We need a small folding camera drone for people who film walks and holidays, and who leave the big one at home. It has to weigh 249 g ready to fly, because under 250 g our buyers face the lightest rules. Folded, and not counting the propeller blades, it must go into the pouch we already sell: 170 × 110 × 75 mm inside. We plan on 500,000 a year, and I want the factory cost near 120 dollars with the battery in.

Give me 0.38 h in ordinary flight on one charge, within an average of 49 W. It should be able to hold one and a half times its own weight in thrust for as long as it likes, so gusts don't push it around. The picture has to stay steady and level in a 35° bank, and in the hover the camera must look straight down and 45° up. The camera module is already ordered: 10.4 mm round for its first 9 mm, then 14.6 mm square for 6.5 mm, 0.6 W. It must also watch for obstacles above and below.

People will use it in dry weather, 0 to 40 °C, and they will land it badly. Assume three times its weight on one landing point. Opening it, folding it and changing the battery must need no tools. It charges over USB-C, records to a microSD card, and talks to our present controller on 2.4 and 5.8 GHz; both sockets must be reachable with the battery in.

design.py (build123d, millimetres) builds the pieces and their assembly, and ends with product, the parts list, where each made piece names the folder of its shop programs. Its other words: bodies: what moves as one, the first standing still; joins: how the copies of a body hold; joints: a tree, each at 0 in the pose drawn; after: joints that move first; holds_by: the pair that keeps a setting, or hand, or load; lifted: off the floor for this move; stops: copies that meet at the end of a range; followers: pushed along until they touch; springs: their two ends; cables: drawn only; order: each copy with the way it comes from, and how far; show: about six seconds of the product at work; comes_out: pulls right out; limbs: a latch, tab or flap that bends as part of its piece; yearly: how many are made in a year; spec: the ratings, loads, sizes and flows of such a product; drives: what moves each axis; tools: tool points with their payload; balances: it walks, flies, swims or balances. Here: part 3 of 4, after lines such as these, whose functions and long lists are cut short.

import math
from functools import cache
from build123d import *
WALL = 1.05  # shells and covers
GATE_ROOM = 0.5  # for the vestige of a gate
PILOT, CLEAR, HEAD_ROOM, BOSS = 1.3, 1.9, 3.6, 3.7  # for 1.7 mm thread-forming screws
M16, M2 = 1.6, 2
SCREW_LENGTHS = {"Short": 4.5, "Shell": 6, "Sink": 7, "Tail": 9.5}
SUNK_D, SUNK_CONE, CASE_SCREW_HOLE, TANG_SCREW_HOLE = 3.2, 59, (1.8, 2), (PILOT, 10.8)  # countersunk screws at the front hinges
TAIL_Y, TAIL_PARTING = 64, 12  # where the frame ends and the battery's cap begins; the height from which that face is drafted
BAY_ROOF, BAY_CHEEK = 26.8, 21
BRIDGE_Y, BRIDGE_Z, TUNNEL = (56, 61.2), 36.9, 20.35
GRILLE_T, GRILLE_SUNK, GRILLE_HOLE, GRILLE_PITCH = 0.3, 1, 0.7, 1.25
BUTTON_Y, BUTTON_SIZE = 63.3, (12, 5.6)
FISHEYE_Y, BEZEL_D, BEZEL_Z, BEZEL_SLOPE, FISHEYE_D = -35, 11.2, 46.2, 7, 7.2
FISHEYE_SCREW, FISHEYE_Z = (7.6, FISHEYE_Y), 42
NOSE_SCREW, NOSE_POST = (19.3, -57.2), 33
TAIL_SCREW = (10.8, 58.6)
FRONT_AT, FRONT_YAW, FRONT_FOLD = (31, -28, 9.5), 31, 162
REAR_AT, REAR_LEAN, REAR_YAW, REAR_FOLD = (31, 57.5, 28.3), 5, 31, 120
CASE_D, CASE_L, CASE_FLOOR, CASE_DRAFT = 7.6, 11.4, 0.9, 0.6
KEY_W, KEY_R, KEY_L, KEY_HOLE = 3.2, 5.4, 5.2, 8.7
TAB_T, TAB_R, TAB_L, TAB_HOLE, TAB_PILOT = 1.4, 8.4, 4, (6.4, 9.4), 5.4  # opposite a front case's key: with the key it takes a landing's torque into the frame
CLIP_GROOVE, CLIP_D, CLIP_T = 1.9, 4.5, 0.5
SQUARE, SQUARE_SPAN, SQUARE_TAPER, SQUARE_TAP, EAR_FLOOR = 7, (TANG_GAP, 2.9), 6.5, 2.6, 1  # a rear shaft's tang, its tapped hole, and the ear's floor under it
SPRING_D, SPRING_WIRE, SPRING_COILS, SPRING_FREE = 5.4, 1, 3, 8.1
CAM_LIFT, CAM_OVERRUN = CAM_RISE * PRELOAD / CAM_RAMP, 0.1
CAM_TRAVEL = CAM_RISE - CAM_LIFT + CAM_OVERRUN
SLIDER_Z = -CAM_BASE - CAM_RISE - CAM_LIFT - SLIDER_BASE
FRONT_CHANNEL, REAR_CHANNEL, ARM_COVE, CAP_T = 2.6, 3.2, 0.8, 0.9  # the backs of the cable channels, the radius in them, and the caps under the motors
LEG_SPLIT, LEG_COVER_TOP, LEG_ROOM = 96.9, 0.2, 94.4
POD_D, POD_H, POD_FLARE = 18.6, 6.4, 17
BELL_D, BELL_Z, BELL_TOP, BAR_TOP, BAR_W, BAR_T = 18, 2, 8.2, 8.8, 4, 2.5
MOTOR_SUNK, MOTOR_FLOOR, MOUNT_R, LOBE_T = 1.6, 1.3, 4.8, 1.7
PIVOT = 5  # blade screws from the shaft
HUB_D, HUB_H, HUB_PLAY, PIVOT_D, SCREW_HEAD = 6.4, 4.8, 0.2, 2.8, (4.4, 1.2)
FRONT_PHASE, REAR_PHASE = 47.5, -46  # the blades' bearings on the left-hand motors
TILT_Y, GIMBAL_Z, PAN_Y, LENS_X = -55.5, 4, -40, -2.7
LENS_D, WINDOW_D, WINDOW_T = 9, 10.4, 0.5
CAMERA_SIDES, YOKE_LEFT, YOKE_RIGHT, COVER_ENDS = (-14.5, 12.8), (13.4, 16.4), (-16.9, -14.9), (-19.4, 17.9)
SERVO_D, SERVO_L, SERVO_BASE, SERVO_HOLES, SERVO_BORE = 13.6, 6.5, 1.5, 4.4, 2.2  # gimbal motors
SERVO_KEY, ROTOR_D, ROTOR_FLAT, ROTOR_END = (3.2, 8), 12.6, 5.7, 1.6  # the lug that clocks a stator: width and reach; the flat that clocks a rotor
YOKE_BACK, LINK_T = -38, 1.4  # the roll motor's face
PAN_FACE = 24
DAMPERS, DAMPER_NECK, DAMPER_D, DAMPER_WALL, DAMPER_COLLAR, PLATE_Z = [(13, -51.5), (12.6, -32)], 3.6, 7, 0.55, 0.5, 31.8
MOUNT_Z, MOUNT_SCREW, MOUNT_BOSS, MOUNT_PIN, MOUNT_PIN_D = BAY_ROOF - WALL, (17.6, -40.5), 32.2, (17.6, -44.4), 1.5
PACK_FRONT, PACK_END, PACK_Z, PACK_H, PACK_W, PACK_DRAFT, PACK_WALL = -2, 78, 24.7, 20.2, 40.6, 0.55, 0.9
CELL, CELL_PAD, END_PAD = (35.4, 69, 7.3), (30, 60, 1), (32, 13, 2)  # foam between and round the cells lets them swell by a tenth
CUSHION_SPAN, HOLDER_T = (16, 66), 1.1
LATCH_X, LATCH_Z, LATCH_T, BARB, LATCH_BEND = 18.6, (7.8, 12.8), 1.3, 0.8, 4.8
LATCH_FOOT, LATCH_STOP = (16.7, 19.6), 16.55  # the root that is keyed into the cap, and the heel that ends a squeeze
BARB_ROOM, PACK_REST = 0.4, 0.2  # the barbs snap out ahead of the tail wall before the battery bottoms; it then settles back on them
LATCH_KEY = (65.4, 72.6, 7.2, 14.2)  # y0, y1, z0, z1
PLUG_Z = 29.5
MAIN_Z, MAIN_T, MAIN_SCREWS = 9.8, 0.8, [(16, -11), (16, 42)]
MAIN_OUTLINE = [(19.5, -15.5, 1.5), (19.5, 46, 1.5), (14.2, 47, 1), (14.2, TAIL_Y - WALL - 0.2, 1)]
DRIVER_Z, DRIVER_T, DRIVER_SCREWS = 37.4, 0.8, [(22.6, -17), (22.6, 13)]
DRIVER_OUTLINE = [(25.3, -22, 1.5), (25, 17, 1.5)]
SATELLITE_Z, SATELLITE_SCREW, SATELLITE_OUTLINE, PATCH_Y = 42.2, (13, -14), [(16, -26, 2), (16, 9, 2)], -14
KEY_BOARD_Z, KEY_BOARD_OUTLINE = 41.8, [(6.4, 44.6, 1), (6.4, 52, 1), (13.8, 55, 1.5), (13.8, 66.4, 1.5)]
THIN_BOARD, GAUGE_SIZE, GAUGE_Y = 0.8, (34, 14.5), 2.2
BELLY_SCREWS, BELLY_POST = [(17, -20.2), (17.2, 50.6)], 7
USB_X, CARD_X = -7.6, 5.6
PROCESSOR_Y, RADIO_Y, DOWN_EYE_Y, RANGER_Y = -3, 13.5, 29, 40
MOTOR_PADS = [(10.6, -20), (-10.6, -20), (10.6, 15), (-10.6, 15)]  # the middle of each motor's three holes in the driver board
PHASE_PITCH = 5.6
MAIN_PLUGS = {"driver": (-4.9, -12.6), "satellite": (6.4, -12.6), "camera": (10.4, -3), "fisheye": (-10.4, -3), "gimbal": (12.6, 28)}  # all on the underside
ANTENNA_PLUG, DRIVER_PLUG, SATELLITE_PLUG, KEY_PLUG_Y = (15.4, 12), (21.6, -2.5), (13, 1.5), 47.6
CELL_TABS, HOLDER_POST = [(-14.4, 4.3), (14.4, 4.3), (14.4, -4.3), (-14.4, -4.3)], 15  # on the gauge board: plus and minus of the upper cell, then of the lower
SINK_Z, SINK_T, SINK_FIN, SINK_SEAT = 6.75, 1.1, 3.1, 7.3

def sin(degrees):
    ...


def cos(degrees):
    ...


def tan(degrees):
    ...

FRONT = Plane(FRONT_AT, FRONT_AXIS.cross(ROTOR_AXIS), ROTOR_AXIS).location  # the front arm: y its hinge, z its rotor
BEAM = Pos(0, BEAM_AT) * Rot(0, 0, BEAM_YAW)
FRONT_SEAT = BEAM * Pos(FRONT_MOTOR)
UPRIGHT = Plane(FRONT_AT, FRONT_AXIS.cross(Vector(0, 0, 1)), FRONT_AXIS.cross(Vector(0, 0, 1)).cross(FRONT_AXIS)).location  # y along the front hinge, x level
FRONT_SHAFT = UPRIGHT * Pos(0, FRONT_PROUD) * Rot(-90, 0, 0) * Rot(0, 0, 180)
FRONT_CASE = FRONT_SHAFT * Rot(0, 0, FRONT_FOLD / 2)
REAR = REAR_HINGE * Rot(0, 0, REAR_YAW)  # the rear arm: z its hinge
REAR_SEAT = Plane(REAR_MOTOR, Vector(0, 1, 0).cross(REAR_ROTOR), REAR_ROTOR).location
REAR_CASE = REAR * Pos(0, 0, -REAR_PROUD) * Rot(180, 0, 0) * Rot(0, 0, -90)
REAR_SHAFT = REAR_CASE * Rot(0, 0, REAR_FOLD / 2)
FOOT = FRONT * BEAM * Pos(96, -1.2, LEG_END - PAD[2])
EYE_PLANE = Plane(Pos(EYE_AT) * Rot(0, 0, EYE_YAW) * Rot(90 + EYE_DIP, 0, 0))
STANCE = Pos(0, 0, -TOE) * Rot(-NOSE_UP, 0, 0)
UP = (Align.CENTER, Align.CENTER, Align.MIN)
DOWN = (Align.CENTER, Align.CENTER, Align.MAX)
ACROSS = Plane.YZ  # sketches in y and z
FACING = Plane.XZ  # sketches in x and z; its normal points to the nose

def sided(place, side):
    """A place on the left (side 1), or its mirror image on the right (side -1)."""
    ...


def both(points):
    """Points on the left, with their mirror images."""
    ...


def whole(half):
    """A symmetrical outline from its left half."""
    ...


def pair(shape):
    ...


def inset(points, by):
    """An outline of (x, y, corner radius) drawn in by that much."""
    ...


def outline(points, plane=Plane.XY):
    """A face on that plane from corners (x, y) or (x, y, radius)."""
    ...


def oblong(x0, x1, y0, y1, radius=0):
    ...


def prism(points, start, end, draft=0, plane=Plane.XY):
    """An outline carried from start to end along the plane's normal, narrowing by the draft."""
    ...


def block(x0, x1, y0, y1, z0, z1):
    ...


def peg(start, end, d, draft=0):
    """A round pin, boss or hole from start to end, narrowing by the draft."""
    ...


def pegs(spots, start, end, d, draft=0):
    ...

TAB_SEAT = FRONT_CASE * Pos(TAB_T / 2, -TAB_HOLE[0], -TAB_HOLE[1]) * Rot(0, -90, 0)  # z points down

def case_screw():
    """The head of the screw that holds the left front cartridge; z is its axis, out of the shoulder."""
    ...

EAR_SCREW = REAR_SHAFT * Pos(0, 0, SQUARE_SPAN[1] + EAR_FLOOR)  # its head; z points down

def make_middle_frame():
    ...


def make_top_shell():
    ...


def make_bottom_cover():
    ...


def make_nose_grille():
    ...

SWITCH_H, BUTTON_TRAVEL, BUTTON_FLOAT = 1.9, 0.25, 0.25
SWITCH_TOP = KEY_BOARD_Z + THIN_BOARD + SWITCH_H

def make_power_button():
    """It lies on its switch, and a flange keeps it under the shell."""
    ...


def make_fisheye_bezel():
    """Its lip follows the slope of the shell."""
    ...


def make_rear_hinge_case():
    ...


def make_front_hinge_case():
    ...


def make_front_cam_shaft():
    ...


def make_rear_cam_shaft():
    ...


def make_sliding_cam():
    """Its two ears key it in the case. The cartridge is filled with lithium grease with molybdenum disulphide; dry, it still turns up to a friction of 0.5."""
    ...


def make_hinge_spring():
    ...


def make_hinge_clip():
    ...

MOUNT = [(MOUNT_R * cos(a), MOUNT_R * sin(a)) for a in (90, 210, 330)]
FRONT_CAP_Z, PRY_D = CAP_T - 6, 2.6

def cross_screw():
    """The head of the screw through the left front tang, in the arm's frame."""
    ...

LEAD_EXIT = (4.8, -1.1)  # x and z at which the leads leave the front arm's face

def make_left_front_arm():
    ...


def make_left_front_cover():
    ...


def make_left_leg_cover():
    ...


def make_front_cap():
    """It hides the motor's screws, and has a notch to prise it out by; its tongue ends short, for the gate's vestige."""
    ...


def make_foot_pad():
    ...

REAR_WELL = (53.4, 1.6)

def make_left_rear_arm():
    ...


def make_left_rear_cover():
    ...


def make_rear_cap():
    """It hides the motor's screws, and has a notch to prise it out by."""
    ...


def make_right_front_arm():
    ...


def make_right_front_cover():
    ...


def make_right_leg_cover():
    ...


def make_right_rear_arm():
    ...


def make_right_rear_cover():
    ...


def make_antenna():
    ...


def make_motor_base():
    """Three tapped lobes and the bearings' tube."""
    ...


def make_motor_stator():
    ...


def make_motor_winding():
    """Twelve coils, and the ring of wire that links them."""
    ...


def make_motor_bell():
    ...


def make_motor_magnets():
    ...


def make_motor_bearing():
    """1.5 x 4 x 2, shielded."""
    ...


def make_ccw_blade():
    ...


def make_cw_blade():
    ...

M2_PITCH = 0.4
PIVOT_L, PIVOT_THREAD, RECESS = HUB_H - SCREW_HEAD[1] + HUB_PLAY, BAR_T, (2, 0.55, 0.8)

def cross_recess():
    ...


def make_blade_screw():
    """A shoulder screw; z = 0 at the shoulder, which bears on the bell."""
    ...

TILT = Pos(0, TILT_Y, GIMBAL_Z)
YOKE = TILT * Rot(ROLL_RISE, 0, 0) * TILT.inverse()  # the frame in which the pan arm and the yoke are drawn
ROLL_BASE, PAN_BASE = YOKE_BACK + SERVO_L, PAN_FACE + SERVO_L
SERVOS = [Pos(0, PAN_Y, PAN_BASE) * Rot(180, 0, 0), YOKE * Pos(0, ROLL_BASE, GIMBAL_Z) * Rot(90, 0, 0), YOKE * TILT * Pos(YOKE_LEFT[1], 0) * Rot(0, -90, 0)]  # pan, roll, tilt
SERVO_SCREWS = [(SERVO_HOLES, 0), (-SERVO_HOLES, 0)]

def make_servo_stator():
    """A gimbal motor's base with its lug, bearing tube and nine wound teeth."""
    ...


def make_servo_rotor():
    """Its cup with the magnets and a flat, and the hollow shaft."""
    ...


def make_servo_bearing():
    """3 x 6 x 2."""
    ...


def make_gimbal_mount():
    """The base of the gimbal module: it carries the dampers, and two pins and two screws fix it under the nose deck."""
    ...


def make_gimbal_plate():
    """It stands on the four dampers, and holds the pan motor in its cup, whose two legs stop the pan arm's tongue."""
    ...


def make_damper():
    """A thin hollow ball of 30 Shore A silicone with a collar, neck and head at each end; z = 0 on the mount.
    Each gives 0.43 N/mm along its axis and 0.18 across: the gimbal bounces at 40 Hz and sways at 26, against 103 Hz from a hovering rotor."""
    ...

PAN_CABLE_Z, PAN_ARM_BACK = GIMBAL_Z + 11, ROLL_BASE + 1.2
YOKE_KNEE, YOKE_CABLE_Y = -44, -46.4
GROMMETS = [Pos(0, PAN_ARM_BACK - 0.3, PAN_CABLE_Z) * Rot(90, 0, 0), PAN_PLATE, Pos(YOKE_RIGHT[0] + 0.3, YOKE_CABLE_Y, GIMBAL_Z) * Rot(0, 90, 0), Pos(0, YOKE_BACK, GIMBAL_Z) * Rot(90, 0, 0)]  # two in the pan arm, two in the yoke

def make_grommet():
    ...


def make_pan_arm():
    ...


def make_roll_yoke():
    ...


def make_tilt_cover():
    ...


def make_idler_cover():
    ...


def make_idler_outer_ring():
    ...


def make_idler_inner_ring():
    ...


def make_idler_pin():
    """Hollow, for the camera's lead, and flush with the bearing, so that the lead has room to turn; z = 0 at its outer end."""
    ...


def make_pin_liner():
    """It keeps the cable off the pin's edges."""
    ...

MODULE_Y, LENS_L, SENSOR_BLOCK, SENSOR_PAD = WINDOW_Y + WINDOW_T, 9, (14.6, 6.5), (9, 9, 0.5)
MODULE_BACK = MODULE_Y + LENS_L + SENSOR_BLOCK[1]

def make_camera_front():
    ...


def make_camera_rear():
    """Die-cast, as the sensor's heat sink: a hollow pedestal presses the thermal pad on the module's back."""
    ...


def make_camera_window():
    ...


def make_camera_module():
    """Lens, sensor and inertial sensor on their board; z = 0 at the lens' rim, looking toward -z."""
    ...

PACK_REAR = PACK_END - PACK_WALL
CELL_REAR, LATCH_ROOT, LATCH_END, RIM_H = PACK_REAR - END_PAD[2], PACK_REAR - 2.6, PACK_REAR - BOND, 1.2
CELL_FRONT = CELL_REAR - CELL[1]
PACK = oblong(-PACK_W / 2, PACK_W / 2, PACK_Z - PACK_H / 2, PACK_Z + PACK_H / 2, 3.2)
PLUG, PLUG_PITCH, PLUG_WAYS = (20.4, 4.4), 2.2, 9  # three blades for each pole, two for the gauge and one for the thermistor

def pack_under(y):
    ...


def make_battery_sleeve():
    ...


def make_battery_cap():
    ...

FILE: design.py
def make_battery_latch():
    """A leaf whose root is bonded into a socket of the cap, with a key to press and a barb that hooks behind the frame's tail wall; z = 0 at its middle."""
    y0, y1, z0, z1 = LATCH_KEY
    x0, hook, half = LATCH_X - LATCH_T, TAIL_Y - WALL - BARB_ROOM, (LATCH_Z[1] - LATCH_Z[0]) / 2
    with BuildPart() as latch:
        with BuildSketch():
            Polygon((x0, hook - 2.8), (LATCH_X - 0.3, hook - 2.8), (LATCH_X + BARB, hook - 0.5), (LATCH_X + BARB, hook), (LATCH_X, hook), (LATCH_X, LATCH_ROOT), (LATCH_FOOT[1], LATCH_ROOT),
                    (LATCH_FOOT[1], LATCH_END), (LATCH_FOOT[0], LATCH_END), (LATCH_FOOT[0], LATCH_ROOT), (x0, LATCH_ROOT), align=None)
        extrude(amount=half, both=True)
        add(block(LATCH_STOP, 21.2, y0 + 0.1, y0 + 1.7, -half, half))
        add(prism(oblong(y0, y1, -half - 0.4, half + 0.4, 1), 21.1, 22.5, plane=ACROSS))
    return latch.part


def make_cell():
    with BuildPart() as cell:
        with BuildSketch(Plane.XZ):
            RectangleRounded(CELL[0], CELL[2], 1.8)
        extrude(amount=-CELL[1])
    return cell.part


def make_cell_pad():
    with BuildPart() as pad:
        Box(*CELL_PAD)
    return pad.part


def make_cell_cushion():
    """Squeezed between a cell and the drafted sleeve; z = 0 at the pack's middle."""
    cell = CELL[2] + CELL_PAD[2] / 2
    wall = [(y, PACK_Z - pack_under(y) - PACK_WALL) for y in CUSHION_SPAN[::-1]]
    with BuildPart() as cushion:
        extrude(outline([*((y, cell) for y in CUSHION_SPAN), *wall], ACROSS), CELL_PAD[0] / 2, both=True)
    return cushion.part


def make_end_pad():
    return slab(*END_PAD)


def make_cell_holder():
    """It keeps the cells off the gauge board: a wall with a hole for each tab, two posts that back the board, and two cheeks that stand on the sleeve's end."""
    wall, end = CELL_FRONT - HOLDER_T, PACK_FRONT + PACK_WALL
    rim = inset(PACK, PACK_WALL + (PACK_REAR - end) * tan(PACK_DRAFT) + 0.1)
    x, top = rim[2][:2]
    with BuildPart() as holder:
        extrude(outline(rim, FACING.offset(-CELL_FRONT)), HOLDER_T)
        add(block(-x, x, wall, CELL_FRONT, top - GATE_ROOM, top), mode=Mode.SUBTRACT)  # room for the gate's vestige
        add(pair(prism(oblong(x - 1.45, x - 0.2, PACK_Z - 6, PACK_Z + 6), -wall, -end, 1, FACING)))
        add(pair(peg((HOLDER_POST, wall, PACK_Z), (HOLDER_POST, GAUGE_Y + THIN_BOARD, PACK_Z), 2, 2)))
        add([peg((u, wall, PACK_Z + v), (u, CELL_FRONT, PACK_Z + v), 3) for u, v in CELL_TABS], mode=Mode.SUBTRACT)
    return holder.part


def make_battery_socket():
    """It stands on the gauge board and reaches through the sleeve."""
    with BuildPart() as socket:
        Box(PLUG[0], GAUGE_Y - PACK_FRONT, PLUG[1], align=(Align.CENTER, Align.MIN, Align.CENTER))
        with GridLocations(PLUG_PITCH, 1, PLUG_WAYS, 1):
            Box(0.5, 3.4, 3, align=(Align.CENTER, Align.MIN, Align.CENTER), mode=Mode.SUBTRACT)
    return socket.part


def make_battery_plug():
    """It hangs under the driver board."""
    with BuildPart() as plug:
        add(block(-PLUG[0] / 2, PLUG[0] / 2, -4.2, -0.2, -PLUG[1] / 2, DRIVER_Z - PLUG_Z))
        with Locations((0, -0.2, 0)), GridLocations(PLUG_PITCH, 1, PLUG_WAYS, 1):
            Box(0.5, 3.2, 2.6, align=(Align.CENTER, Align.MIN, Align.CENTER))
    return plug.part


# ---------------------------------------------------------------- boards and sensors

def bare_board(half, thickness, screws):
    with BuildPart() as board:
        extrude(outline(whole(half)), thickness)
        if screws:
            with Locations(both(screws)):
                Hole(CLEAR / 2)
    return board.part


GAUGE_OUTLINE = [(GAUGE_SIZE[0] / 2, -GAUGE_SIZE[1] / 2, 1.5), (GAUGE_SIZE[0] / 2, GAUGE_SIZE[1] / 2, 1.5)]


def make_main_board():
    return bare_board(MAIN_OUTLINE, MAIN_T, MAIN_SCREWS)


def make_driver_board():
    return bare_board(DRIVER_OUTLINE, DRIVER_T, DRIVER_SCREWS)


def make_satellite_board():
    return bare_board(SATELLITE_OUTLINE, THIN_BOARD, [SATELLITE_SCREW])


def make_button_board():
    return bare_board(KEY_BOARD_OUTLINE, THIN_BOARD, [TAIL_SCREW])


def make_gauge_board():
    return bare_board(GAUGE_OUTLINE, THIN_BOARD, [])


def slab(width, depth, height):
    with BuildPart() as part:
        Box(width, depth, height, align=UP)
    return part.part


PROCESSOR, RADIO, PATCH = (11, 11, 1.2), (16, 12, 1.6), (18, 18, 4)
PROCESSOR_PAD, RADIO_PAD = 1, 0.5
SINK_TOP = SINK_Z + SINK_T


def make_processor():
    return slab(*PROCESSOR)


def make_processor_pad():
    """Squeezed by a quarter."""
    return slab(*PROCESSOR[:2], PROCESSOR_PAD)


def make_sensor_pad():
    """It fills the gap between the camera module and the pedestal."""
    return slab(*SENSOR_PAD)


def make_radio():
    return slab(*RADIO)


def make_radio_pad():
    """Squeezed by three tenths."""
    return slab(*RADIO[:2], RADIO_PAD)


def make_patch_antenna():
    return slab(*PATCH)


def make_power_switch():
    with BuildPart() as switch:
        Box(4.2, 2.8, SWITCH_H - BUTTON_TRAVEL, align=UP)
        with Locations((0, 0, SWITCH_H - BUTTON_TRAVEL)):
            Hole(0.95, 0.9 - BUTTON_TRAVEL)
    return switch.part


def make_switch_plunger():
    with BuildPart() as plunger:
        Cylinder(0.9, 0.9 - BUTTON_TRAVEL, align=DOWN)
    return plunger.part


def make_usb_socket():
    """USB-C receptacle: shell 8.9 x 3.2, opening 8.4 x 2.6; its mouth at y = 0."""
    with BuildPart() as socket:
        with BuildSketch(Plane.XZ):
            RectangleRounded(8.9, 3.2, 1.2)
        extrude(amount=7.3)
        with BuildSketch(Plane.XZ):
            RectangleRounded(8.4, 2.6, 1.1)
            Rectangle(6.7, 0.7, mode=Mode.SUBTRACT)
        extrude(amount=6.2, mode=Mode.SUBTRACT)
    return socket.part


def make_card_socket():
    """For a microSD card, 15 x 11 x 1; its mouth at y = 0."""
    with BuildPart() as socket:
        Box(13, 14, 1.6, align=(Align.CENTER, Align.MAX, Align.CENTER))
        Box(11.2, 13, 1.1, align=(Align.CENTER, Align.MAX, Align.CENTER), mode=Mode.SUBTRACT)
    return socket.part


def fisheye(length, ears):
    with BuildPart() as module:
        Box(9, 9, 3, align=UP)
        Cylinder(FISHEYE_D / 2, length, align=UP)
        add(Pos(0, 0, length - 3.4) * Solid.make_sphere(4.8, angle1=45))
        if ears:
            with BuildSketch(Plane.XY.offset(3)):
                SlotCenterToCenter(2 * FISHEYE_SCREW[0], 4.4)
                with Locations((FISHEYE_SCREW[0], 0), (-FISHEYE_SCREW[0], 0)):
                    Circle(CLEAR / 2, mode=Mode.SUBTRACT)
            extrude(amount=-1)
    return module.part


def make_upper_fisheye():
    return fisheye(9.2, True)


def make_lower_fisheye():
    return fisheye(7.6, False)


def make_ranger():
    with BuildPart() as ranger:
        with BuildSketch():
            RectangleRounded(12, 5, 2)
        extrude(amount=7.3)
        with Locations((3, 0, 7.3), (-3, 0, 7.3)):
            Cylinder(1.7, 0.4, align=DOWN, mode=Mode.SUBTRACT)
    return ranger.part


# its front edge leaves the main board's two wire sockets free
SINK_OUTLINE = [(13, -9.9, 1), (13, -13.8, 2.6), (18.6, -13.8, 2.6), (18.6, -8, 1), (12.6, -4, 1), (12.6, 21.6, 1), (14, 23, 1), (14, 36, 1), (18.6, 39, 1), (18.6, 44.8, 2.6)]


@cache
def sink_as_cast():
    with BuildPart() as sink:
        extrude(outline(whole(SINK_OUTLINE), Plane.XY.offset(SINK_Z)), SINK_T)
        add([prism(oblong(x - 0.7, x + 0.7, SINK_OUTLINE[0][1] + 0.6, 21, 0.6), SINK_Z, SINK_Z - SINK_FIN, 3) for x in (-11.25, -6.75, -2.25, 2.25, 6.75, 11.25)])
        add(pegs(both(MAIN_SCREWS), SINK_TOP, MAIN_Z, 4.6, 3))
        add(pegs(both(MAIN_SCREWS), SINK_Z, SINK_SEAT, HEAD_ROOM, 6), mode=Mode.SUBTRACT)
        add(prism(whole([(10.5, DOWN_EYE_Y - 5.6, 2), (10.5, RANGER_Y + 2.8, 2)]), SINK_Z, SINK_TOP), mode=Mode.SUBTRACT)
    return sink.part


def make_heat_sink():
    with BuildPart() as sink:
        add(sink_as_cast())
        add(pegs(both(MAIN_SCREWS), SINK_Z, MAIN_Z, CLEAR), mode=Mode.SUBTRACT)
    return sink.part


# ---------------------------------------------------------------- screws

def screw(d, length, head, height, point=0.0):
    with BuildPart() as part:
        with BuildSketch(Plane.XZ):
            tip = [(0.15, -length), (d / 2, point - length)] if point else [(d / 2 - 0.2, -length), (d / 2, 0.2 - length)]
            Polygon((0, -length), *tip, (d / 2, 0), (head / 2, 0), (head / 2, height * 0.55), (head * 0.34, height), (0, height), align=None)
        revolve(axis=Axis.Z)
        add(prism([(x * 0.8, y * 0.8) for x, y in cross_recess()], height, height * 0.35), mode=Mode.SUBTRACT)
    return part.part


def make_tapping_screw(length):
    return screw(1.7, length, 3.2, 1.4, 1.36)


def make_motor_screw():
    return screw(M16, 3, 3.2, 1.3)


def sunk_screw(d, length, point):
    with BuildPart() as part:
        with BuildSketch(Plane.XZ):
            Polygon((0, -length), (d / 2 - point / 2, -length), (d / 2, point - length), (d / 2, (d - SUNK_D) / 2 / tan(SUNK_CONE)), (SUNK_D / 2 - 0.1, -0.1 / tan(SUNK_CONE)), (SUNK_D / 2 - 0.1, 0.3), (0, 0.3), align=None)
        revolve(axis=Axis.Z)
        add(prism([(x * 0.8, y * 0.8) for x, y in cross_recess()], 0.3, -0.4), mode=Mode.SUBTRACT)
    return part.part


def make_case_screw():
    return sunk_screw(M16, 4, 0.3)


def make_tang_screw():
    return sunk_screw(1.7, 10, 1)


def make_gimbal_screw():
    return screw(M16, 3, 3, 0.5)


# ---------------------------------------------------------------- places, in the body frame

SIDES = (1, -1)


def twice(place):
    return [sided(place, side) for side in SIDES]


def spun(seat, phase):
    """A rotor on its seat, with its blades at that bearing."""
    axis = Plane(seat).z_dir
    return Plane(seat.position, Vector(0, 1, 0).cross(axis), axis).location * Rot(0, 0, phase)


def driven(x, y, z, down=False):
    """A screw whose head bears at that point: driven from above, or from below."""
    return Pos(x, y, z) * Rot(0 if down else 180, 0, 0)


# The four arms are counted front left, front right, rear left, rear right.
SEATS = twice(FRONT * FRONT_SEAT) + twice(REAR * REAR_SEAT * Rot(0, 0, 180))
ROTORS = [spun(seat, phase) for seat, phase in zip(SEATS, (FRONT_PHASE, 180 - FRONT_PHASE, REAR_PHASE, 180 - REAR_PHASE))]
PIVOTS = [rotor * Rot(0, 0, turn) * Pos(PIVOT, 0, BAR_TOP) for rotor in ROTORS for turn in (0, 180)]
CW, CCW = (0, 1, 6, 7), (2, 3, 4, 5)  # diagonal rotors turn the same way
CASES = twice(FRONT_CASE) + twice(REAR_CASE)
SHAFTS = twice(FRONT_SHAFT) + twice(REAR_SHAFT)
IDLER_AT = TILT * Pos(YOKE_RIGHT[0], 0) * Rot(0, 90, 0)
LENS_AT = Pos(LENS_X, MODULE_Y, GIMBAL_Z) * Rot(-90, 0, 0)
GRILLE = EYE_PLANE.location * Pos(0, 0, -GRILLE_SUNK)
UNDER_MAIN = lambda y, z=MAIN_Z: Pos(0, y, z) * Rot(180, 0, 0)
LATCHED = Pos(0, PACK_REST, 0)  # the battery, at rest on its barbs
CELLS = [LATCHED * Pos(0, CELL_FRONT, PACK_Z + side * (CELL[2] + CELL_PAD[2]) / 2) for side in SIDES]
LATCH_PLACES = [LATCHED * Pos(0, 0, sum(LATCH_Z) / 2) * Rot(0, turn, 0) for turn in (0, 180)]

if __name__ == "__main__":
    base, stator, winding, bell, magnets, bearing = make_motor_base(), make_motor_stator(), make_motor_winding(), make_motor_bell(), make_motor_magnets(), make_motor_bearing()
    front_case, rear_case, cam, spring, clip = make_front_hinge_case(), make_rear_hinge_case(), make_sliding_cam(), make_hinge_spring(), make_hinge_clip()
    front_shaft, rear_shaft, grommet = make_front_cam_shaft(), make_rear_cam_shaft(), make_grommet()
    servo_stator, servo_rotor, servo_bearing, damper = make_servo_stator(), make_servo_rotor(), make_servo_bearing(), make_damper()
    cw_blade, ccw_blade, grille, pad, antenna = make_cw_blade(), make_ccw_blade(), make_nose_grille(), make_foot_pad(), make_antenna()
    front_cap, rear_cap, latch, cell = make_front_cap(), make_rear_cap(), make_battery_latch(), make_cell()
    blade_screw, motor_screw, hinge_screw, gimbal_screw = make_blade_screw(), make_motor_screw(), make_case_screw(), make_gimbal_screw()
    tang_screw, cushion = make_tang_screw(), make_cell_cushion()
    short_screw, shell_screw, long_screw, tail_screw = (make_tapping_screw(length) for length in SCREW_LENGTHS.values())
    assembly = Compound(children=[
        STANCE * make_middle_frame(),  # Middle frame-1
        STANCE * make_top_shell(),  # Top shell-1
        STANCE * make_bottom_cover(),  # Bottom cover-1
        *[STANCE * place * grille for place in (GRILLE, sided(GRILLE, -1) * Pos(0, 0, GRILLE_T) * Rot(0, 180, 0))],  # Nose grille
        STANCE * make_power_button(),  # Power button-1
        STANCE * Pos(0, FISHEYE_Y, BEZEL_Z) * make_fisheye_bezel(),  # Fisheye bezel-1
        STANCE * FRONT * make_left_front_arm(),  # Left front arm-1
        STANCE * sided(FRONT, -1) * make_right_front_arm(),  # Right front arm-1
        STANCE * FRONT * make_left_front_cover(),  # Left front cover-1
        STANCE * sided(FRONT, -1) * make_right_front_cover(),  # Right front cover-1
        STANCE * FRONT * BEAM * make_left_leg_cover(),  # Left leg cover-1
        STANCE * sided(FRONT * BEAM, -1) * make_right_leg_cover(),  # Right leg cover-1
        *[STANCE * place * front_cap for place in (SEATS[0] * Pos(0, 0, FRONT_CAP_Z - CAP_T), SEATS[1] * Pos(0, 0, FRONT_CAP_Z) * Rot(0, 180, 0))],  # Front cap
        *[STANCE * place * pad for place in twice(FOOT)],  # Foot pad
        *[STANCE * place * antenna for place in twice(FRONT * BEAM * Pos(LEG_ROOM + 0.3, 0, -0.8))],  # Link antenna
        STANCE * REAR * make_left_rear_arm(),  # Left rear arm-1
        STANCE * sided(REAR, -1) * make_right_rear_arm(),  # Right rear arm-1
        STANCE * REAR * make_left_rear_cover(),  # Left rear cover-1
        STANCE * sided(REAR, -1) * make_right_rear_cover(),  # Right rear cover-1
        *[STANCE * seat * Pos(0, 0, MOTOR_SUNK - POD_H) * rear_cap for seat in SEATS[2:]],  # Rear cap
        *[STANCE * place * front_case for place in CASES[:2]],  # Front hinge case
        *[STANCE * place * rear_case for place in CASES[2:]],  # Rear hinge case
        *[STANCE * place * front_shaft for place in SHAFTS[:2]],  # Front cam shaft
        *[STANCE * place * rear_shaft for place in SHAFTS[2:]],  # Rear cam shaft
        *[STANCE * place * Pos(0, 0, SLIDER_Z) * cam for place in CASES],  # Sliding cam
        *[STANCE * place * Pos(0, 0, CASE_FLOOR - CASE_L) * spring for place in CASES],  # Hinge spring
        *[STANCE * place * Pos(0, 0, -CASE_L - CLIP_T - 0.02) * clip for place in SHAFTS],  # Hinge clip
        *[STANCE * place * hinge_screw for place in twice(case_screw())],  # Hinge screw
        *[STANCE * place * tang_screw for place in twice(FRONT * cross_screw())],  # Tang screw
        *[STANCE * place * gimbal_screw for place in twice(EAR_SCREW)],  # Ear screw
        *[STANCE * seat * base for seat in SEATS],  # Motor base
        *[STANCE * seat * stator for seat in SEATS],  # Motor stator
        *[STANCE * seat * winding for seat in SEATS],  # Motor winding
        *[STANCE * seat * Pos(0, 0, z) * bearing for seat in SEATS for z in (1, 3.9)],  # Motor bearing
        *[STANCE * rotor * bell for rotor in ROTORS],  # Motor bell
        *[STANCE * rotor * magnets for rotor in ROTORS],  # Motor magnets
        *[STANCE * seat * driven(x, y, -MOTOR_FLOOR) * motor_screw for seat in SEATS for x, y in MOUNT],  # Motor screw
        *[STANCE * PIVOTS[k] * Pos(0, 0, HUB_PLAY / 2) * cw_blade for k in CW],  # CW blade
        *[STANCE * PIVOTS[k] * Pos(0, 0, HUB_PLAY / 2) * ccw_blade for k in CCW],  # CCW blade
        *[STANCE * pivot * blade_screw for pivot in PIVOTS],  # Blade screw
        STANCE * make_gimbal_mount(),  # Gimbal mount-1
        STANCE * make_gimbal_plate(),  # Gimbal plate-1
        *[STANCE * Pos(x, y, BAY_ROOF) * damper for x, y in both(DAMPERS)],  # Damper
        *[STANCE * place * servo_stator for place in SERVOS],  # Gimbal stator
        *[STANCE * place * servo_rotor for place in SERVOS],  # Gimbal rotor
        *[STANCE * place * Pos(0, 0, z) * servo_bearing for place in SERVOS for z in (0.2, 2.55)],  # Gimbal bearing

        *[STANCE * place * Pos(x, y, SERVO_L + LINK_T) * gimbal_screw for place in SERVOS[:2] for x, y in SERVO_SCREWS],  # Gimbal screw
        STANCE * YOKE * make_pan_arm(),  # Pan arm-1
        STANCE * YOKE * make_roll_yoke(),  # Roll yoke-1
        *[STANCE * YOKE * place * grommet for place in GROMMETS],  # Grommet
        STANCE * YOKE * make_tilt_cover(),  # Tilt cover-1
        STANCE * YOKE * make_idler_cover(),  # Idler cover-1
        STANCE * IDLER_AT * make_idler_outer_ring(),  # Idler outer ring-1
        STANCE * IDLER_AT * make_idler_inner_ring(),  # Idler inner ring-1
        STANCE * IDLER_AT * Rot(180, 0, 0) * make_idler_pin(),  # Idler pin-1
        STANCE * IDLER_AT * Rot(180, 0, 0) * make_pin_liner(),  # Pin liner-1
        STANCE * make_camera_front(),  # Camera front-1
        STANCE * make_camera_rear(),  # Camera rear-1
        STANCE * LENS_AT * Pos(0, 0, -WINDOW_T) * make_camera_window(),  # Camera window-1
        STANCE * LENS_AT * make_camera_module(),  # Camera module-1
        STANCE * LENS_AT * Pos(0, 0, MODULE_BACK - MODULE_Y) * make_sensor_pad(),  # Sensor pad-1
        STANCE * LATCHED * make_battery_sleeve(),  # Battery sleeve-1
        STANCE * LATCHED * make_battery_cap(),  # Battery cap-1
        *[STANCE * place * latch for place in LATCH_PLACES],  # Battery latch
        *[STANCE * place * cell for place in CELLS],  # Cell
        STANCE * LATCHED * Pos(0, CELL_REAR - CELL[1] / 2, PACK_Z) * make_cell_pad(),  # Cell pad-1
        *[STANCE * LATCHED * Pos(0, 0, PACK_Z) * Rot(0, turn, 0) * cushion for turn in (0, 180)],  # Cell cushion
        STANCE * LATCHED * Pos(0, PACK_REAR, PACK_Z) * Rot(90, 0, 0) * make_end_pad(),  # End pad-1
        STANCE * LATCHED * make_cell_holder(),  # Cell holder-1
        STANCE * LATCHED * Pos(0, GAUGE_Y + THIN_BOARD, PACK_Z) * Rot(90, 0, 0) * make_gauge_board(),  # Gauge board-1
        STANCE * LATCHED * Pos(0, PACK_FRONT, PLUG_Z) * make_battery_socket(),  # Battery socket-1
        STANCE * Pos(0, PACK_FRONT, PLUG_Z) * make_battery_plug(),  # Battery plug-1
        STANCE * Pos(0, 0, DRIVER_Z) * make_driver_board(),  # Driver board-1
        STANCE * Pos(0, 0, MAIN_Z) * make_main_board(),  # Main board-1
        STANCE * UNDER_MAIN(PROCESSOR_Y) * make_processor(),  # Processor-1
        STANCE * UNDER_MAIN(PROCESSOR_Y, MAIN_Z - PROCESSOR[2]) * make_processor_pad(),  # Processor pad-1
        STANCE * UNDER_MAIN(RADIO_Y) * make_radio(),  # Radio-1
        STANCE * UNDER_MAIN(RADIO_Y, MAIN_Z - RADIO[2]) * make_radio_pad(),  # Radio pad-1
        STANCE * UNDER_MAIN(DOWN_EYE_Y) * make_lower_fisheye(),  # Lower fisheye-1
        STANCE * UNDER_MAIN(RANGER_Y) * make_ranger(),  # Ranger-1
        STANCE * Pos(USB_X, TAIL_Y - 0.3, MAIN_Z - 1.6) * make_usb_socket(),  # USB socket-1
        STANCE * Pos(CARD_X, TAIL_Y - 0.3, MAIN_Z - 0.8) * make_card_socket(),  # Card socket-1
        STANCE * make_heat_sink(),  # Heat sink-1
        STANCE * Pos(0, 0, SATELLITE_Z) * make_satellite_board(),  # Satellite board-1
        STANCE * Pos(0, PATCH_Y, SATELLITE_Z + THIN_BOARD) * make_patch_antenna(),  # Patch antenna-1
        STANCE * Pos(0, 0, KEY_BOARD_Z) * make_button_board(),  # Button board-1
        STANCE * Pos(0, BUTTON_Y, KEY_BOARD_Z + THIN_BOARD) * make_power_switch(),  # Power switch-1
        STANCE * Pos(0, BUTTON_Y, SWITCH_TOP) * make_switch_plunger(),  # Switch plunger-1
        STANCE * Pos(0, FISHEYE_Y, FISHEYE_Z - 3) * make_upper_fisheye(),  # Upper fisheye-1
        *[STANCE * driven(x, y, DRIVER_Z + DRIVER_T, True) * short_screw for x, y in both(DRIVER_SCREWS)],  # Short screw
        *[STANCE * driven(x, y, SATELLITE_Z) * short_screw for x, y in both([SATELLITE_SCREW])],  # Short screw
        *[STANCE * driven(x, y, FISHEYE_Z - 1) * short_screw for x, y in both([FISHEYE_SCREW])],  # Short screw
        *[STANCE * driven(x, y, NOSE_POST - 1.2) * shell_screw for x, y in both([NOSE_SCREW])],  # Shell screw
        *[STANCE * driven(x, y, BELLY_POST - 1.2) * shell_screw for x, y in both(BELLY_SCREWS)],  # Shell screw
        *[STANCE * place * shell_screw for place in twice(TAB_SEAT * Pos(0, 0, TAB_T))],  # Shell screw
        *[STANCE * driven(x, y, MOUNT_Z) * shell_screw for x, y in both([MOUNT_SCREW])],  # Shell screw
        *[STANCE * driven(x, y, SINK_SEAT) * long_screw for x, y in both(MAIN_SCREWS)],  # Sink screw
        *[STANCE * driven(x, y, BRIDGE_Z) * tail_screw for x, y in both([TAIL_SCREW])],  # Tail screw
    ])


# ---------------------------------------------------------------- the product

BODY = Location()


def at(place, x=0, y=0, z=0):
    """A point of that place, as the aircraft stands."""
    return list((STANCE * place * Pos(x, y, z)).position)


def way(place, x=0, y=0, z=0):
    return list((Vector(at(place, x, y, z)) - Vector(at(place))).normalized())


def named(name, *numbers):
    return [f"{name}-{n}" for n in numbers]


def made(name, material, finish, **more):
    return {name: {"folder": name.lower().replace(" ", "_"), "material": material, "finish": finish, **more}}


def bought(name, what, finish, material, grams, **more):
    return {name: {"bought": what, "finish": finish, "material": material, "grams": grams, **more}}


def thread(d, start, end, male=False):
    return {"male": male, "d": d, "pitch": {M16: 0.35, M2: 0.4, 1.7: -0.65}[d], "from": list(start), "to": list(end)}


def put(copies, place=None, x=0, y=0, z=0, travel=30):
    copies = [copies] if isinstance(copies, str) else copies
    return {"put": copies, "from": way(place, x, y, z), "travel": travel} if place else {"put": copies}


def hinge(name, on, moves, place, axis, limits=None, **more):
    return {"name": name, "type": "hinge", "on": on, "moves": moves, "at": at(place), "axis": way(place, *axis), **({"range": list(limits)} if limits else {}), **more}


GREY, CHARCOAL, BLACK = "#d9dadb plastic", "#2c2d2f plastic", "#1b1b1c plastic"
ARMS = ["front left", "front right", "rear left", "rear right"]
HANDS = ["Left", "Right"] * 2
ARM_FRAMES = twice(FRONT) + twice(REAR)
HINGE_CASES, CAM_SHAFTS = (named("Front " + part, 1, 2) + named("Rear " + part, 1, 2) for part in ("hinge case", "cam shaft"))
LATCHES = {"left latch": "Battery latch-1", "right latch": "Battery latch-2"}
BLADES = [f"CW blade-{CW.index(k) + 1}" if k in CW else f"CCW blade-{CCW.index(k) + 1}" for k in range(8)]
ROTOR_MOTOR = "brushless outrunner 1503, 12 slots, 14 poles, 2100 rpm/V, 7.4 V 12 W, 30 W for 10 s"
GIMBAL_MOTOR = "brushless gimbal motor 1103 with two linear Hall sensors in quadrature and hollow shaft, 7.4 V 0.4 A"
TACT = "tactile switch 4.2 x 2.8 x 1.9 with its return spring, 12 V 50 mA"
BLADE_SWING = (-135.4, 125.9)  # until a clockwise blade meets its fellow
STOWED = [100, -100, 80, -80]  # the rotors' angles at which their blades clear the body as the arms fold


def arm_piece(k, what="arm"):
    return f"{HANDS[k]} {ARMS[k].split()[0]} {what}-1"


def motor_fixed(k):
    return [*(f"Motor {part}-{k + 1}" for part in ("base", "stator", "winding")), *named("Motor bearing", 2 * k + 1, 2 * k + 2)]


def motor_turning(k):
    return [f"Motor bell-{k + 1}", f"Motor magnets-{k + 1}"]


def motor_screws(k):
    return named("Motor screw", 3 * k + 1, 3 * k + 2, 3 * k + 3)


def arm_fittings(k):
    """What is bonded to an arm."""
    if k < 2:
        return [arm_piece(k, "cover"), f"Front cap-{k + 1}", f"Link antenna-{k + 1}", f"{HANDS[k]} leg cover-1", f"Foot pad-{k + 1}"]
    return [arm_piece(k, "cover"), f"Rear cap-{k - 1}", HINGE_CASES[k]]


def arm_body(k):
    hinge_parts = [CAM_SHAFTS[k], f"Hinge clip-{k + 1}", f"Tang screw-{k + 1}"] if k < 2 else [f"Hinge spring-{k + 1}"]
    return [arm_piece(k), *arm_fittings(k), *hinge_parts, *motor_fixed(k), *motor_screws(k)]


def case_body(k):
    return "body" if k < 2 else ARMS[k] + " arm"


def arm_joints(k):
    name, side, n = ARMS[k], SIDES[k % 2], k + 1
    axis, fold = ((0, side, 0), FRONT_FOLD) if k < 2 else ((0, 0, -side), REAR_FOLD)
    swing = BLADE_SWING if 2 * k in CW else (-BLADE_SWING[1], -BLADE_SWING[0])
    return [hinge(name + " fold", "body", name + " arm", ARM_FRAMES[k], axis, (0, fold), after={name + " rotor": STOWED[k]}, holds_by=[f"Sliding cam-{n}", CAM_SHAFTS[k]], **({"lifted": True} if k < 2 else {})),
            {"name": name + " detent", "type": "slide", "on": case_body(k), "moves": name + " cam", "at": at(CASES[k], z=SLIDER_Z), "axis": way(CASES[k], z=-1), "range": [-CAM_LIFT, CAM_TRAVEL]},
            hinge(name + " rotor", name + " arm", name + " bell", ROTORS[k], (0, 0, 1)),
            *(hinge(f"{name} blade {b + 1} pivot", name + " bell", f"{name} blade {b + 1}", PIVOTS[2 * k + b], (0, 0, 1), swing, holds_by="load") for b in (0, 1))]


def arm_steps(k):
    """Each cartridge and each arm is built aside."""
    n, seat, frame, case = k + 1, SEATS[k], ARM_FRAMES[k], CASES[k]
    cartridge = [put(HINGE_CASES[k]), *(put(part, case, z=1, travel=20) for part in (f"Hinge spring-{n}", f"Sliding cam-{n}", CAM_SHAFTS[k])), put(f"Hinge clip-{n}", SHAFTS[k], x=-1, travel=8)]
    cover, cap, *rest = arm_fittings(k)
    steps = [put(arm_piece(k)), put(motor_fixed(k) + motor_turning(k), seat, z=1), put(motor_screws(k), seat, z=-1, travel=12), put(cap, seat, z=-1, travel=8), put(cover, frame, y=-1, travel=12)]
    if k < 2:
        steps += [*(put(piece, frame, x=SIDES[k], travel=8) for piece in rest[:2]), put(rest[2], frame, z=-1, travel=8), put(f"@{ARMS[k]} hinge", case, z=-1), put(f"Tang screw-{n}", sided(FRONT * cross_screw(), SIDES[k]), z=1, travel=15)]
    else:
        steps += [put(f"@{ARMS[k]} hinge", case, z=1)]
    return [{"group": ARMS[k] + " hinge", "steps": cartridge}, {"group": ARMS[k] + " arm", "steps": steps}]


def servo(k):
    return [f"Gimbal stator-{k + 1}", *named("Gimbal bearing", 2 * k + 1, 2 * k + 2), f"Gimbal rotor-{k + 1}"]


MAIN_PARTS = ["Processor-1", "Radio-1", "Lower fisheye-1", "Ranger-1", "USB socket-1", "Card socket-1"]
WIRE, COAX, MICRO_COAX, CORE, LITZ, TAB = 0.7, 0.8, 0.22, 0.4, 0.2, 1.4
CAMERA_CORES, SERVO_CORES, FISHEYE_CORES = 19, 7, 10
PLUG_LEVEL = MAIN_Z - 0.95  # of the leads at the main board's sockets


def run(body, place, points, side=1):
    """Points of a cable's way in a place on that body, or their mirror images."""
    return [(body, Vector(at(sided(place, side), side * x, y, z))) for x, y, z in points]


def headings(path):
    """At each point, the direction of the circle through it and its neighbours."""
    steps = [b - a for (_, a), (_, b) in zip(path, path[1:])]
    return [step.normalized() for step in (steps[0], *(a / a.length ** 2 + b / b.length ** 2 for a, b in zip(steps, steps[1:])), steps[-1])]


def cable(d, finish, path):
    return {"d": d, "finish": finish, "through": [[body, list(point), list(heading)] for (body, point), heading in zip(path, headings(path))]}


def strand(path, radius, angle, side=1):
    """One wire of a bundle: so far beside the bundle's way, and at that angle round it."""
    out, across = [], Vector(way(BODY, z=1))
    for (body, point), heading in zip(path, headings(path)):
        across = (across - heading * across.dot(heading)).normalized()
        out.append((body, point + (across * cos(angle) + heading.cross(across) * side * sin(angle)) * radius))
    return out


def lay(d, n):
    """Radius and angle of a bundle's wire n: one lies in the middle, then six, twelve and eighteen round it."""
    layer = next(k for k in range(9) if n <= 3 * k * (k + 1))
    return layer * d, 60 * n / max(layer, 1)


def harness(d, finish, path, count):
    return [cable(d, finish, strand(path, *lay(d, n))) for n in range(count)]


def front_leads(k):
    """Three phases and the antenna's coax: along the channel, under the cartridge, and through the shoulder. The phases are soldered into the driver board from above."""
    side, arm, (x, y) = SIDES[k], ARMS[k] + " arm", MOTOR_PADS[0]
    bundle = (run(arm, FRONT * BEAM, [(66, 0.5, -1.4), (58, 0.3, -1), (20, 0.3, -0.8), (13, 0.6, -1.1)], side) + run(arm, FRONT, [(6.3, 11.9, -1.1), (4.8, 8, -1.1), (LEAD_EXIT[0], 4.2, LEAD_EXIT[1] + 0.5), (LEAD_EXIT[0], 0.7, LEAD_EXIT[1])], side)
              + run("body", UPRIGHT, [(1.3, -2.2, -4.95), (-3.8, -2.9, -4.7)], side) + run("body", BODY, [(22.7, -24.2, 5.9)], side))
    leads = []
    for n in range(3):
        motor = run(arm, FRONT * FRONT_SEAT, [(-5.6 - 0.3 * n, -3.4 + 0.75 * n, 2.2), (-9.2, -2.6 + 0.5 * n, -1.3)], side)
        over = [(x + PHASE_PITCH * (1 - n), y - ahead, DRIVER_Z + DRIVER_T + up) for ahead, up in ((3.6, -8), (4.4, 0), (2.2, 2.2), (0, 0))]
        inside = run("body", BODY, [(17, -23.4, 7.4 + 0.8 * n), (x + 2.2 - 0.8 * n, y - 2.4, 10 + 0.5 * n), (x + 0.8 - 0.8 * n, y, 15), *over], side)
        leads.append(cable(WIRE, "black rubber", motor + strand(bundle, 0.54, 90 * n + 270, side) + inside))
    leg = run(arm, FRONT * BEAM, [(LEG_ROOM, -0.7, -1.75), (93, 0.4, -1.75), (88, 3.2, -1.75), (84, 5, -2.2), (75, 1.6, -2.4)], side)
    plug = run("body", BODY, [(19.6, -20, 8.6), (19.7, -14, 8.6), (19.2, -6, 8.4), (ANTENNA_PLUG[0], 5, 8.2), (ANTENNA_PLUG[0], ANTENNA_PLUG[1] - 1.2, 8.2)], side)
    return [*leads, cable(COAX, "grey plastic", leg + strand(bundle, 0.54, 180, side) + plug)]


def rear_leads(k):
    """Three phases: down the well, along the channel, round the barrel, and through the wall."""
    side, arm, (x, y) = SIDES[k % 2], ARMS[k] + " arm", MOTOR_PADS[2]
    bundle = run(arm, REAR * REAR_SEAT * Rot(0, 0, 210), [(5.8, 0, 1.8)], side) + run(arm, REAR, [(*REAR_WELL, 20.4), (51.4, 0.9, 18.3), (46, 0.8, 17.2), (34, 0.7, 13.6)], side)
    leads = []
    for n, dz in enumerate((0.9, 0, -0.9)):
        band = run(arm, REAR, [(19, 0.9, 9.2 + dz), (13, -0.8, 8 + dz), (8.6, -3, 7.5 + dz), (2.4, -5.3, 7.1 + dz)], side) + run("body", BODY, [(25.6, 48.4, 35.6 + dz), (19.5, 40, 39 + dz)], side)
        end = run("body", BODY, [(x + PHASE_PITCH * (1 - n), y + dy, DRIVER_Z + DRIVER_T + up) for dy, up in ((6, 3), (1.6, 2.1), (0, 0))], side)
        leads.append(cable(WIRE, "black rubber", strand(bundle, 0.42, 120 * n, side) + band + end))
    return leads


def from_plug(name, reach):
    """Out of a socket under the main board, toward the nose."""
    x, y = MAIN_PLUGS[name]
    return [(x, y - reach, PLUG_LEVEL), (x, y - reach - 1.6, PLUG_LEVEL)]


def gimbal_leads():
    """Two bundles run through the bulkhead's notch and up the bay's wall. They go on as one through the hollow shafts, and the camera's through the idler pin as well."""
    def trunk(start, x):
        bay = [(x, -15, 8.7), (x, -22, 8), (x, -25.6, 8.8), (x - 0.2, -27.2, 12), (x - 3, -27.3, 20), (x - 5.4, -27.5, 26), (x - 6.4, -27.7, 31), (x - 8, -30, 34.6)]
        return run("body", BODY, [*start, *bay])

    level = lambda body, points: run(body, YOKE, [(x, y, GIMBAL_Z) for x, y in points])
    motors = trunk([*from_plug("gimbal", 4.8), (11.8, 12, PLUG_LEVEL), (12.9, 2, PLUG_LEVEL), (12.7, -9, PLUG_LEVEL)], 12.4)
    camera = trunk(from_plug("camera", 4.4), 10.6)
    pan_shaft = (run("body", BODY, [(0.8, PAN_Y + 5, 35.4), (0, PAN_Y + 1, 34.2), (0, PAN_Y, PAN_BASE + 1), (0, PAN_Y, PAN_BASE - 1)]) + run("pan arm", BODY, [(0, PAN_Y, PAN_FACE + 1), (0, PAN_Y + 0.1, PAN_FACE - 1.4)])
                 + run("pan arm", YOKE, [(0, PAN_ARM_BACK - 4, PAN_CABLE_Z + 0.6), (0, PAN_ARM_BACK - 0.6, PAN_CABLE_Z), (0, PAN_ARM_BACK + 2, PAN_CABLE_Z - 2.8)]))
    roll_shaft = run("pan arm", YOKE, [(0, PAN_ARM_BACK + 2.2, GIMBAL_Z + 3), (0, PAN_ARM_BACK - 0.4, GIMBAL_Z + 0.1), (0, ROLL_BASE - 1.5, GIMBAL_Z)]) + level("yoke", [(0, YOKE_BACK + 1), (0, YOKE_BACK - 0.9)])
    idler = (level("yoke", [(-2.6, -41), (-9.6, -40.7), (-13, -44.4), (-14.8, YOKE_CABLE_Y + 0.2), (-16.6, YOKE_CABLE_Y - 0.1), (-17.7, -48.2), (-17.8, TILT_Y + 4), (-17.8, TILT_Y + 1.4), (-17.4, TILT_Y + 0.4), (-16.5, TILT_Y)])
             + level("camera", [(-14, TILT_Y), (LENS_X - SENSOR_BLOCK[0] / 2, TILT_Y)]))
    whole_way = camera + pan_shaft + roll_shaft + idler
    branches = [(0, run("body", BODY, [(4, PAN_Y + 5, 35), (3.2, PAN_Y + 2.4, 33.4), (3.2, PAN_Y + 2, PAN_BASE)])),
                (len(pan_shaft), run("pan arm", YOKE, [(1.8, PAN_ARM_BACK + 1.8, GIMBAL_Z + 5), (2.2, PAN_ARM_BACK + 0.6, GIMBAL_Z + 3.1), (2.3, ROLL_BASE, GIMBAL_Z + 2.8)])),
                (len(pan_shaft + roll_shaft), level("yoke", [(2.6, -41), (8.6, -40.4), (11.6, -43), (13.3, -46.2), (SERVOS[2].position.X - SERVO_BASE, TILT_Y + SERVO_KEY[1] + 0.4)]))]
    leads = harness(MICRO_COAX, "black plastic", whole_way, CAMERA_CORES)
    for axis, (shared, branch) in enumerate(branches):
        for n in range(SERVO_CORES):
            beside = strand(whole_way, *lay(MICRO_COAX, CAMERA_CORES + max(axis - 1, 0) * SERVO_CORES + n))[len(camera):len(camera) + shared]
            leads.append(cable(LITZ, "black plastic", strand(motors, *lay(LITZ, axis * SERVO_CORES + n)) + beside + strand(branch, *lay(LITZ, n))))
    return leads


def board_leads():
    """From the main board they turn up round its front edge, with slack to plug them."""
    (dx, dy), (sx, sy), top = DRIVER_PLUG, SATELLITE_PLUG, DRIVER_Z + DRIVER_T + 1.1
    rising = lambda x0, x1: [(x0, -18.6, 10.6), (x0 * 0.8 + x1 * 0.2, -19.4, 15), (x1, -22, 27), (x1, -23.8, 37.3)]
    paths = [[*from_plug("driver", 1.4), *rising(MAIN_PLUGS["driver"][0], -2.2), (-2.4, -21, 40.7), (-4, -15, 40.8), (-10, -10, 40.8), (-20, -9.8, 40.6), (-25.5, dy - 4.6, top + 0.5), (-dx - 2.9, dy - 0.5, top + 0.1), (-dx - 1.2, dy, top)],
             [(dx + 1.2, dy, top), (dx + 2.9, dy + 0.5, top + 0.1), (25.5, dy + 4.4, top + 0.5), (20, 12, 42.5), (3, 34, 44), (0, KEY_PLUG_Y - 4, 43.8), (0, KEY_PLUG_Y - 1.4, 43.7)],
             [*from_plug("satellite", 1.4), *rising(MAIN_PLUGS["satellite"][0], 2.4), (2.6, -21, 40.4), (6, -14, 40.7), (15, -7, 40.9), (19.6, sy - 3, 43), (sx + 3, sy - 0.2, 44.1), (sx + 1.4, sy, 44.1)],
             [*from_plug("fisheye", 3), (-12.7, -11.4, PLUG_LEVEL), (-12.7, -14.6, PLUG_LEVEL), (-11.6, -17.6, 9.4), (-9, -19.6, 12.4), (-7, -20.4, 17), (0, -21, 27), (0.2, -25.6, 38), (0.2, FISHEYE_Y + 6.4, 40.2), (0.2, FISHEYE_Y + 4.5, 40.4)]]
    tabs = [[(x, y, PACK_Z + z) for y in (CELL_FRONT, GAUGE_Y + THIN_BOARD)] for x, z in CELL_TABS]
    wires = ((CORE, 14), (CORE, 10), (CORE, 4), (MICRO_COAX, FISHEYE_CORES))
    return [*(wire for path, (d, count) in zip(paths, wires) for wire in harness(d, "black plastic", run("body", BODY, path), count)), *(cable(TAB, "nickel", run("battery", LATCHED, path)) for path in tabs)]


product = {
    "name": "Folding camera quadcopter",
    "yearly": 500000,
    "pieces": {
        **made("Middle frame", "PC-ABS", GREY), **made("Top shell", "PC-ABS", GREY), **made("Bottom cover", "PC-ABS", GREY), **made("Power button", "PC-ABS", GREY),
        **made("Nose grille", "aluminium 5052-H32", "#1b1b1c paint"), **made("Fisheye bezel", "PC-ABS", BLACK),
        **{name: piece for hand in HANDS[:2] for what in ("front arm", "front cover", "leg cover", "rear arm", "rear cover") for name, piece in made(f"{hand} {what}", "PA6-GF30", GREY).items()},
        **made("Front cap", "PA6-GF30", GREY), **made("Rear cap", "PA6-GF30", GREY), **made("Foot pad", "rubber", "#b9babb rubber"),
        **made("Rear hinge case", "stainless steel 420", "steel"),
        **made("Front hinge case", "stainless steel 420", "steel", threads=[thread(M16, (0, KEY_R, -KEY_HOLE), (0, SPRING_D / 2, -KEY_HOLE))]),
        **made("Front cam shaft", "stainless steel 420", "steel"),
        **made("Rear cam shaft", "stainless steel 420", "steel", threads=[thread(M16, (0, 0, SQUARE_SPAN[1]), (0, 0, SQUARE_SPAN[1] - SQUARE_TAP))]),
        **made("Sliding cam", "stainless steel 420", "steel"), **made("Hinge spring", "spring steel", "steel"),
        **made("CW blade", "PA6-GF30", CHARCOAL), **made("CCW blade", "PA6-GF30", CHARCOAL),
        **made("Blade screw", "cold-heading steel C10C", "blackened steel", threads=[thread(M2, (0, 0, -M2_PITCH), (0, 0, -PIVOT_THREAD), True)]),
        **made("Gimbal mount", "PC-ABS", GREY), **made("Gimbal plate", "PC-ABS", BLACK), **made("Damper", "silicone", "black rubber"),
        **made("Pan arm", "aluminium A380", "#1b1b1c paint"), **made("Roll yoke", "aluminium A380", "#1b1b1c paint"), **made("Camera rear", "aluminium A380", "#1b1b1c paint"),
        **made("Tilt cover", "PC-ABS", BLACK), **made("Idler cover", "PC-ABS", BLACK), **made("Camera front", "PC-ABS", BLACK), **made("Idler pin", "stainless steel 304", "steel"),
        **made("Battery sleeve", "PC-ABS", CHARCOAL), **made("Battery cap", "PC-ABS", GREY), **made("Battery latch", "PC-ABS", GREY), **made("Cell holder", "PC-ABS", CHARCOAL),
        **made("Heat sink", "aluminium A380", "black paint"),
        **{name: piece for what in ("Main", "Driver", "Satellite", "Button", "Gauge") for name, piece in made(what + " board", "FR4", "green plastic").items()},
        **bought("Motor base", ROTOR_MOTOR, "aluminium", "aluminium", 0.5, threads=[thread(M16, (x, y, 0), (x, y, LOBE_T)) for x, y in MOUNT]),
        **bought("Motor stator", ROTOR_MOTOR, "#3f7d5a paint", "steel", 1.9), **bought("Motor winding", ROTOR_MOTOR, "#3b2416 paint", "copper", 1.5),
        **bought("Motor bearing", ROTOR_MOTOR, "steel", "steel", 0.12), **bought("Motor magnets", ROTOR_MOTOR, "steel", "steel", 1.1),
        **bought("Motor bell", ROTOR_MOTOR, "#9a9c9e aluminium", "steel", 1.8, threads=[thread(M2, (x, 0, BAR_TOP - 0.5), (x, 0, BAR_TOP - BAR_T)) for x in (PIVOT, -PIVOT)]),
        **bought("Gimbal stator", GIMBAL_MOTOR, "black paint", "steel", 1.5), **bought("Gimbal bearing", GIMBAL_MOTOR, "steel", "steel", 0.12),
        **bought("Gimbal rotor", GIMBAL_MOTOR, "black paint", "steel", 1.4, threads=[thread(M16, (x, y, SERVO_L), (x, y, SERVO_L - 1.6)) for x, y in SERVO_SCREWS]),
        **bought("Idler outer ring", "flanged ball bearing MF63, 3 x 6 x 2", "steel", "steel", 0.13), **bought("Idler inner ring", "flanged ball bearing MF63, 3 x 6 x 2", "steel", "steel", 0.07),
        **bought("Camera window", "coated cover glass 10.4 x 0.5", "clear", "glass", 0.1),
        **bought("Camera module", "camera module, 1/2 inch 48 MP, f/1.8, 79 degrees, with inertial sensor, 3.3 V 0.6 W", "#24483f plastic", "plastic", 3.6),
        **bought("Upper fisheye", "fisheye camera module with ears, 3.3 V 0.2 W", "#15121a plastic", "plastic", 0.9), **bought("Lower fisheye", "fisheye camera module, 3.3 V 0.2 W", "#15121a plastic", "plastic", 0.7),
        **bought("Ranger", "infrared time-of-flight ranger, 0.3 to 8 m, 3.3 V 0.1 W", BLACK, "plastic", 0.5),
        **bought("Link antenna", "printed dipole antenna, 2.4 and 5.8 GHz", "green plastic", "FR4", 0.1), **bought("Patch antenna", "ceramic satellite patch antenna 18 x 18 x 4", "#c9b79c paint", "ceramic", 4.6),
        **bought("Cell", "lithium-ion pouch cell 3.66 V 2590 mAh, 15 A, 26 A for 10 s", "aluminium", "aluminium", 31), **bought("Cell pad", "adhesive foam pad 30 x 60 x 1", "black foam", "foam", 0.15),
        **bought("Cell cushion", "adhesive foam pad 30 x 50, 1.5 thick before fitting", "black foam", "foam", 0.15), **bought("End pad", "adhesive foam pad 32 x 13 x 2", "black foam", "foam", 0.1),
        **bought("Battery socket", "nine-way blade socket, 9 A a blade", BLACK, "plastic", 0.7), **bought("Battery plug", "nine-way blade plug, 9 A a blade", BLACK, "plastic", 1.2),
        **bought("Processor", "flight and video processor with stacked memory, BGA 11 x 11, 1.8 W", BLACK, "plastic", 0.4), **bought("Radio", "shielded link and Wi-Fi radio module, 3.3 V 1 W", "steel", "steel", 0.7),
        **bought("Processor pad", "self-adhesive acrylic thermal pad 11 x 11 x 1", "#8fb4d8 rubber", "rubber", 0.3), **bought("Radio pad", "self-adhesive acrylic thermal pad 16 x 12 x 0.5", "#8fb4d8 rubber", "rubber", 0.2),
        **bought("Sensor pad", "self-adhesive acrylic thermal pad 9 x 9 x 0.5", "#8fb4d8 rubber", "rubber", 0.1),
        **bought("USB socket", "USB-C receptacle, 16 pins", "steel", "steel", 0.5), **bought("Card socket", "microSD card socket", "steel", "steel", 0.4),
        **bought("Power switch", TACT, "steel", "steel", 0.04), **bought("Switch plunger", TACT, BLACK, "plastic", 0.01),
        **bought("Hinge screw", "countersunk cross-recess screw M1.6x4", "blackened steel", "steel", 0.07, threads=[thread(M16, (0, 0, -0.8), (0, 0, -4), True)]),
        **bought("Tang screw", "countersunk thread-forming screw 1.7x10", "blackened steel", "steel", 0.15, threads=[thread(1.7, (0, 0, -0.8), (0, 0, -10), True)]),
        **{name: piece for what in ("Gimbal", "Ear") for name, piece in bought(what + " screw", "wafer-head cross-recess screw M1.6x3", "blackened steel", "steel", 0.06, threads=[thread(M16, (0, 0, 0), (0, 0, -3), True)]).items()},

        **bought("Grommet", "nitrile rubber grommet sleeve 3.5 x 2.5 x 1.4", "black rubber", "rubber", 0.01), **bought("Pin liner", "nylon sleeve 1.7 x 1.4 x 5.1", "white plastic", "PA6", 0.01),
        "Motor screw": {"bought": "ISO7045 M1.6x3"},
        "Hinge clip": {"bought": "DIN6799 1.9"},
        **{name + " screw": {"bought": f"TAPPING 1.7x{length}", "finish": "blackened steel"} for name, length in SCREW_LENGTHS.items()},
    },
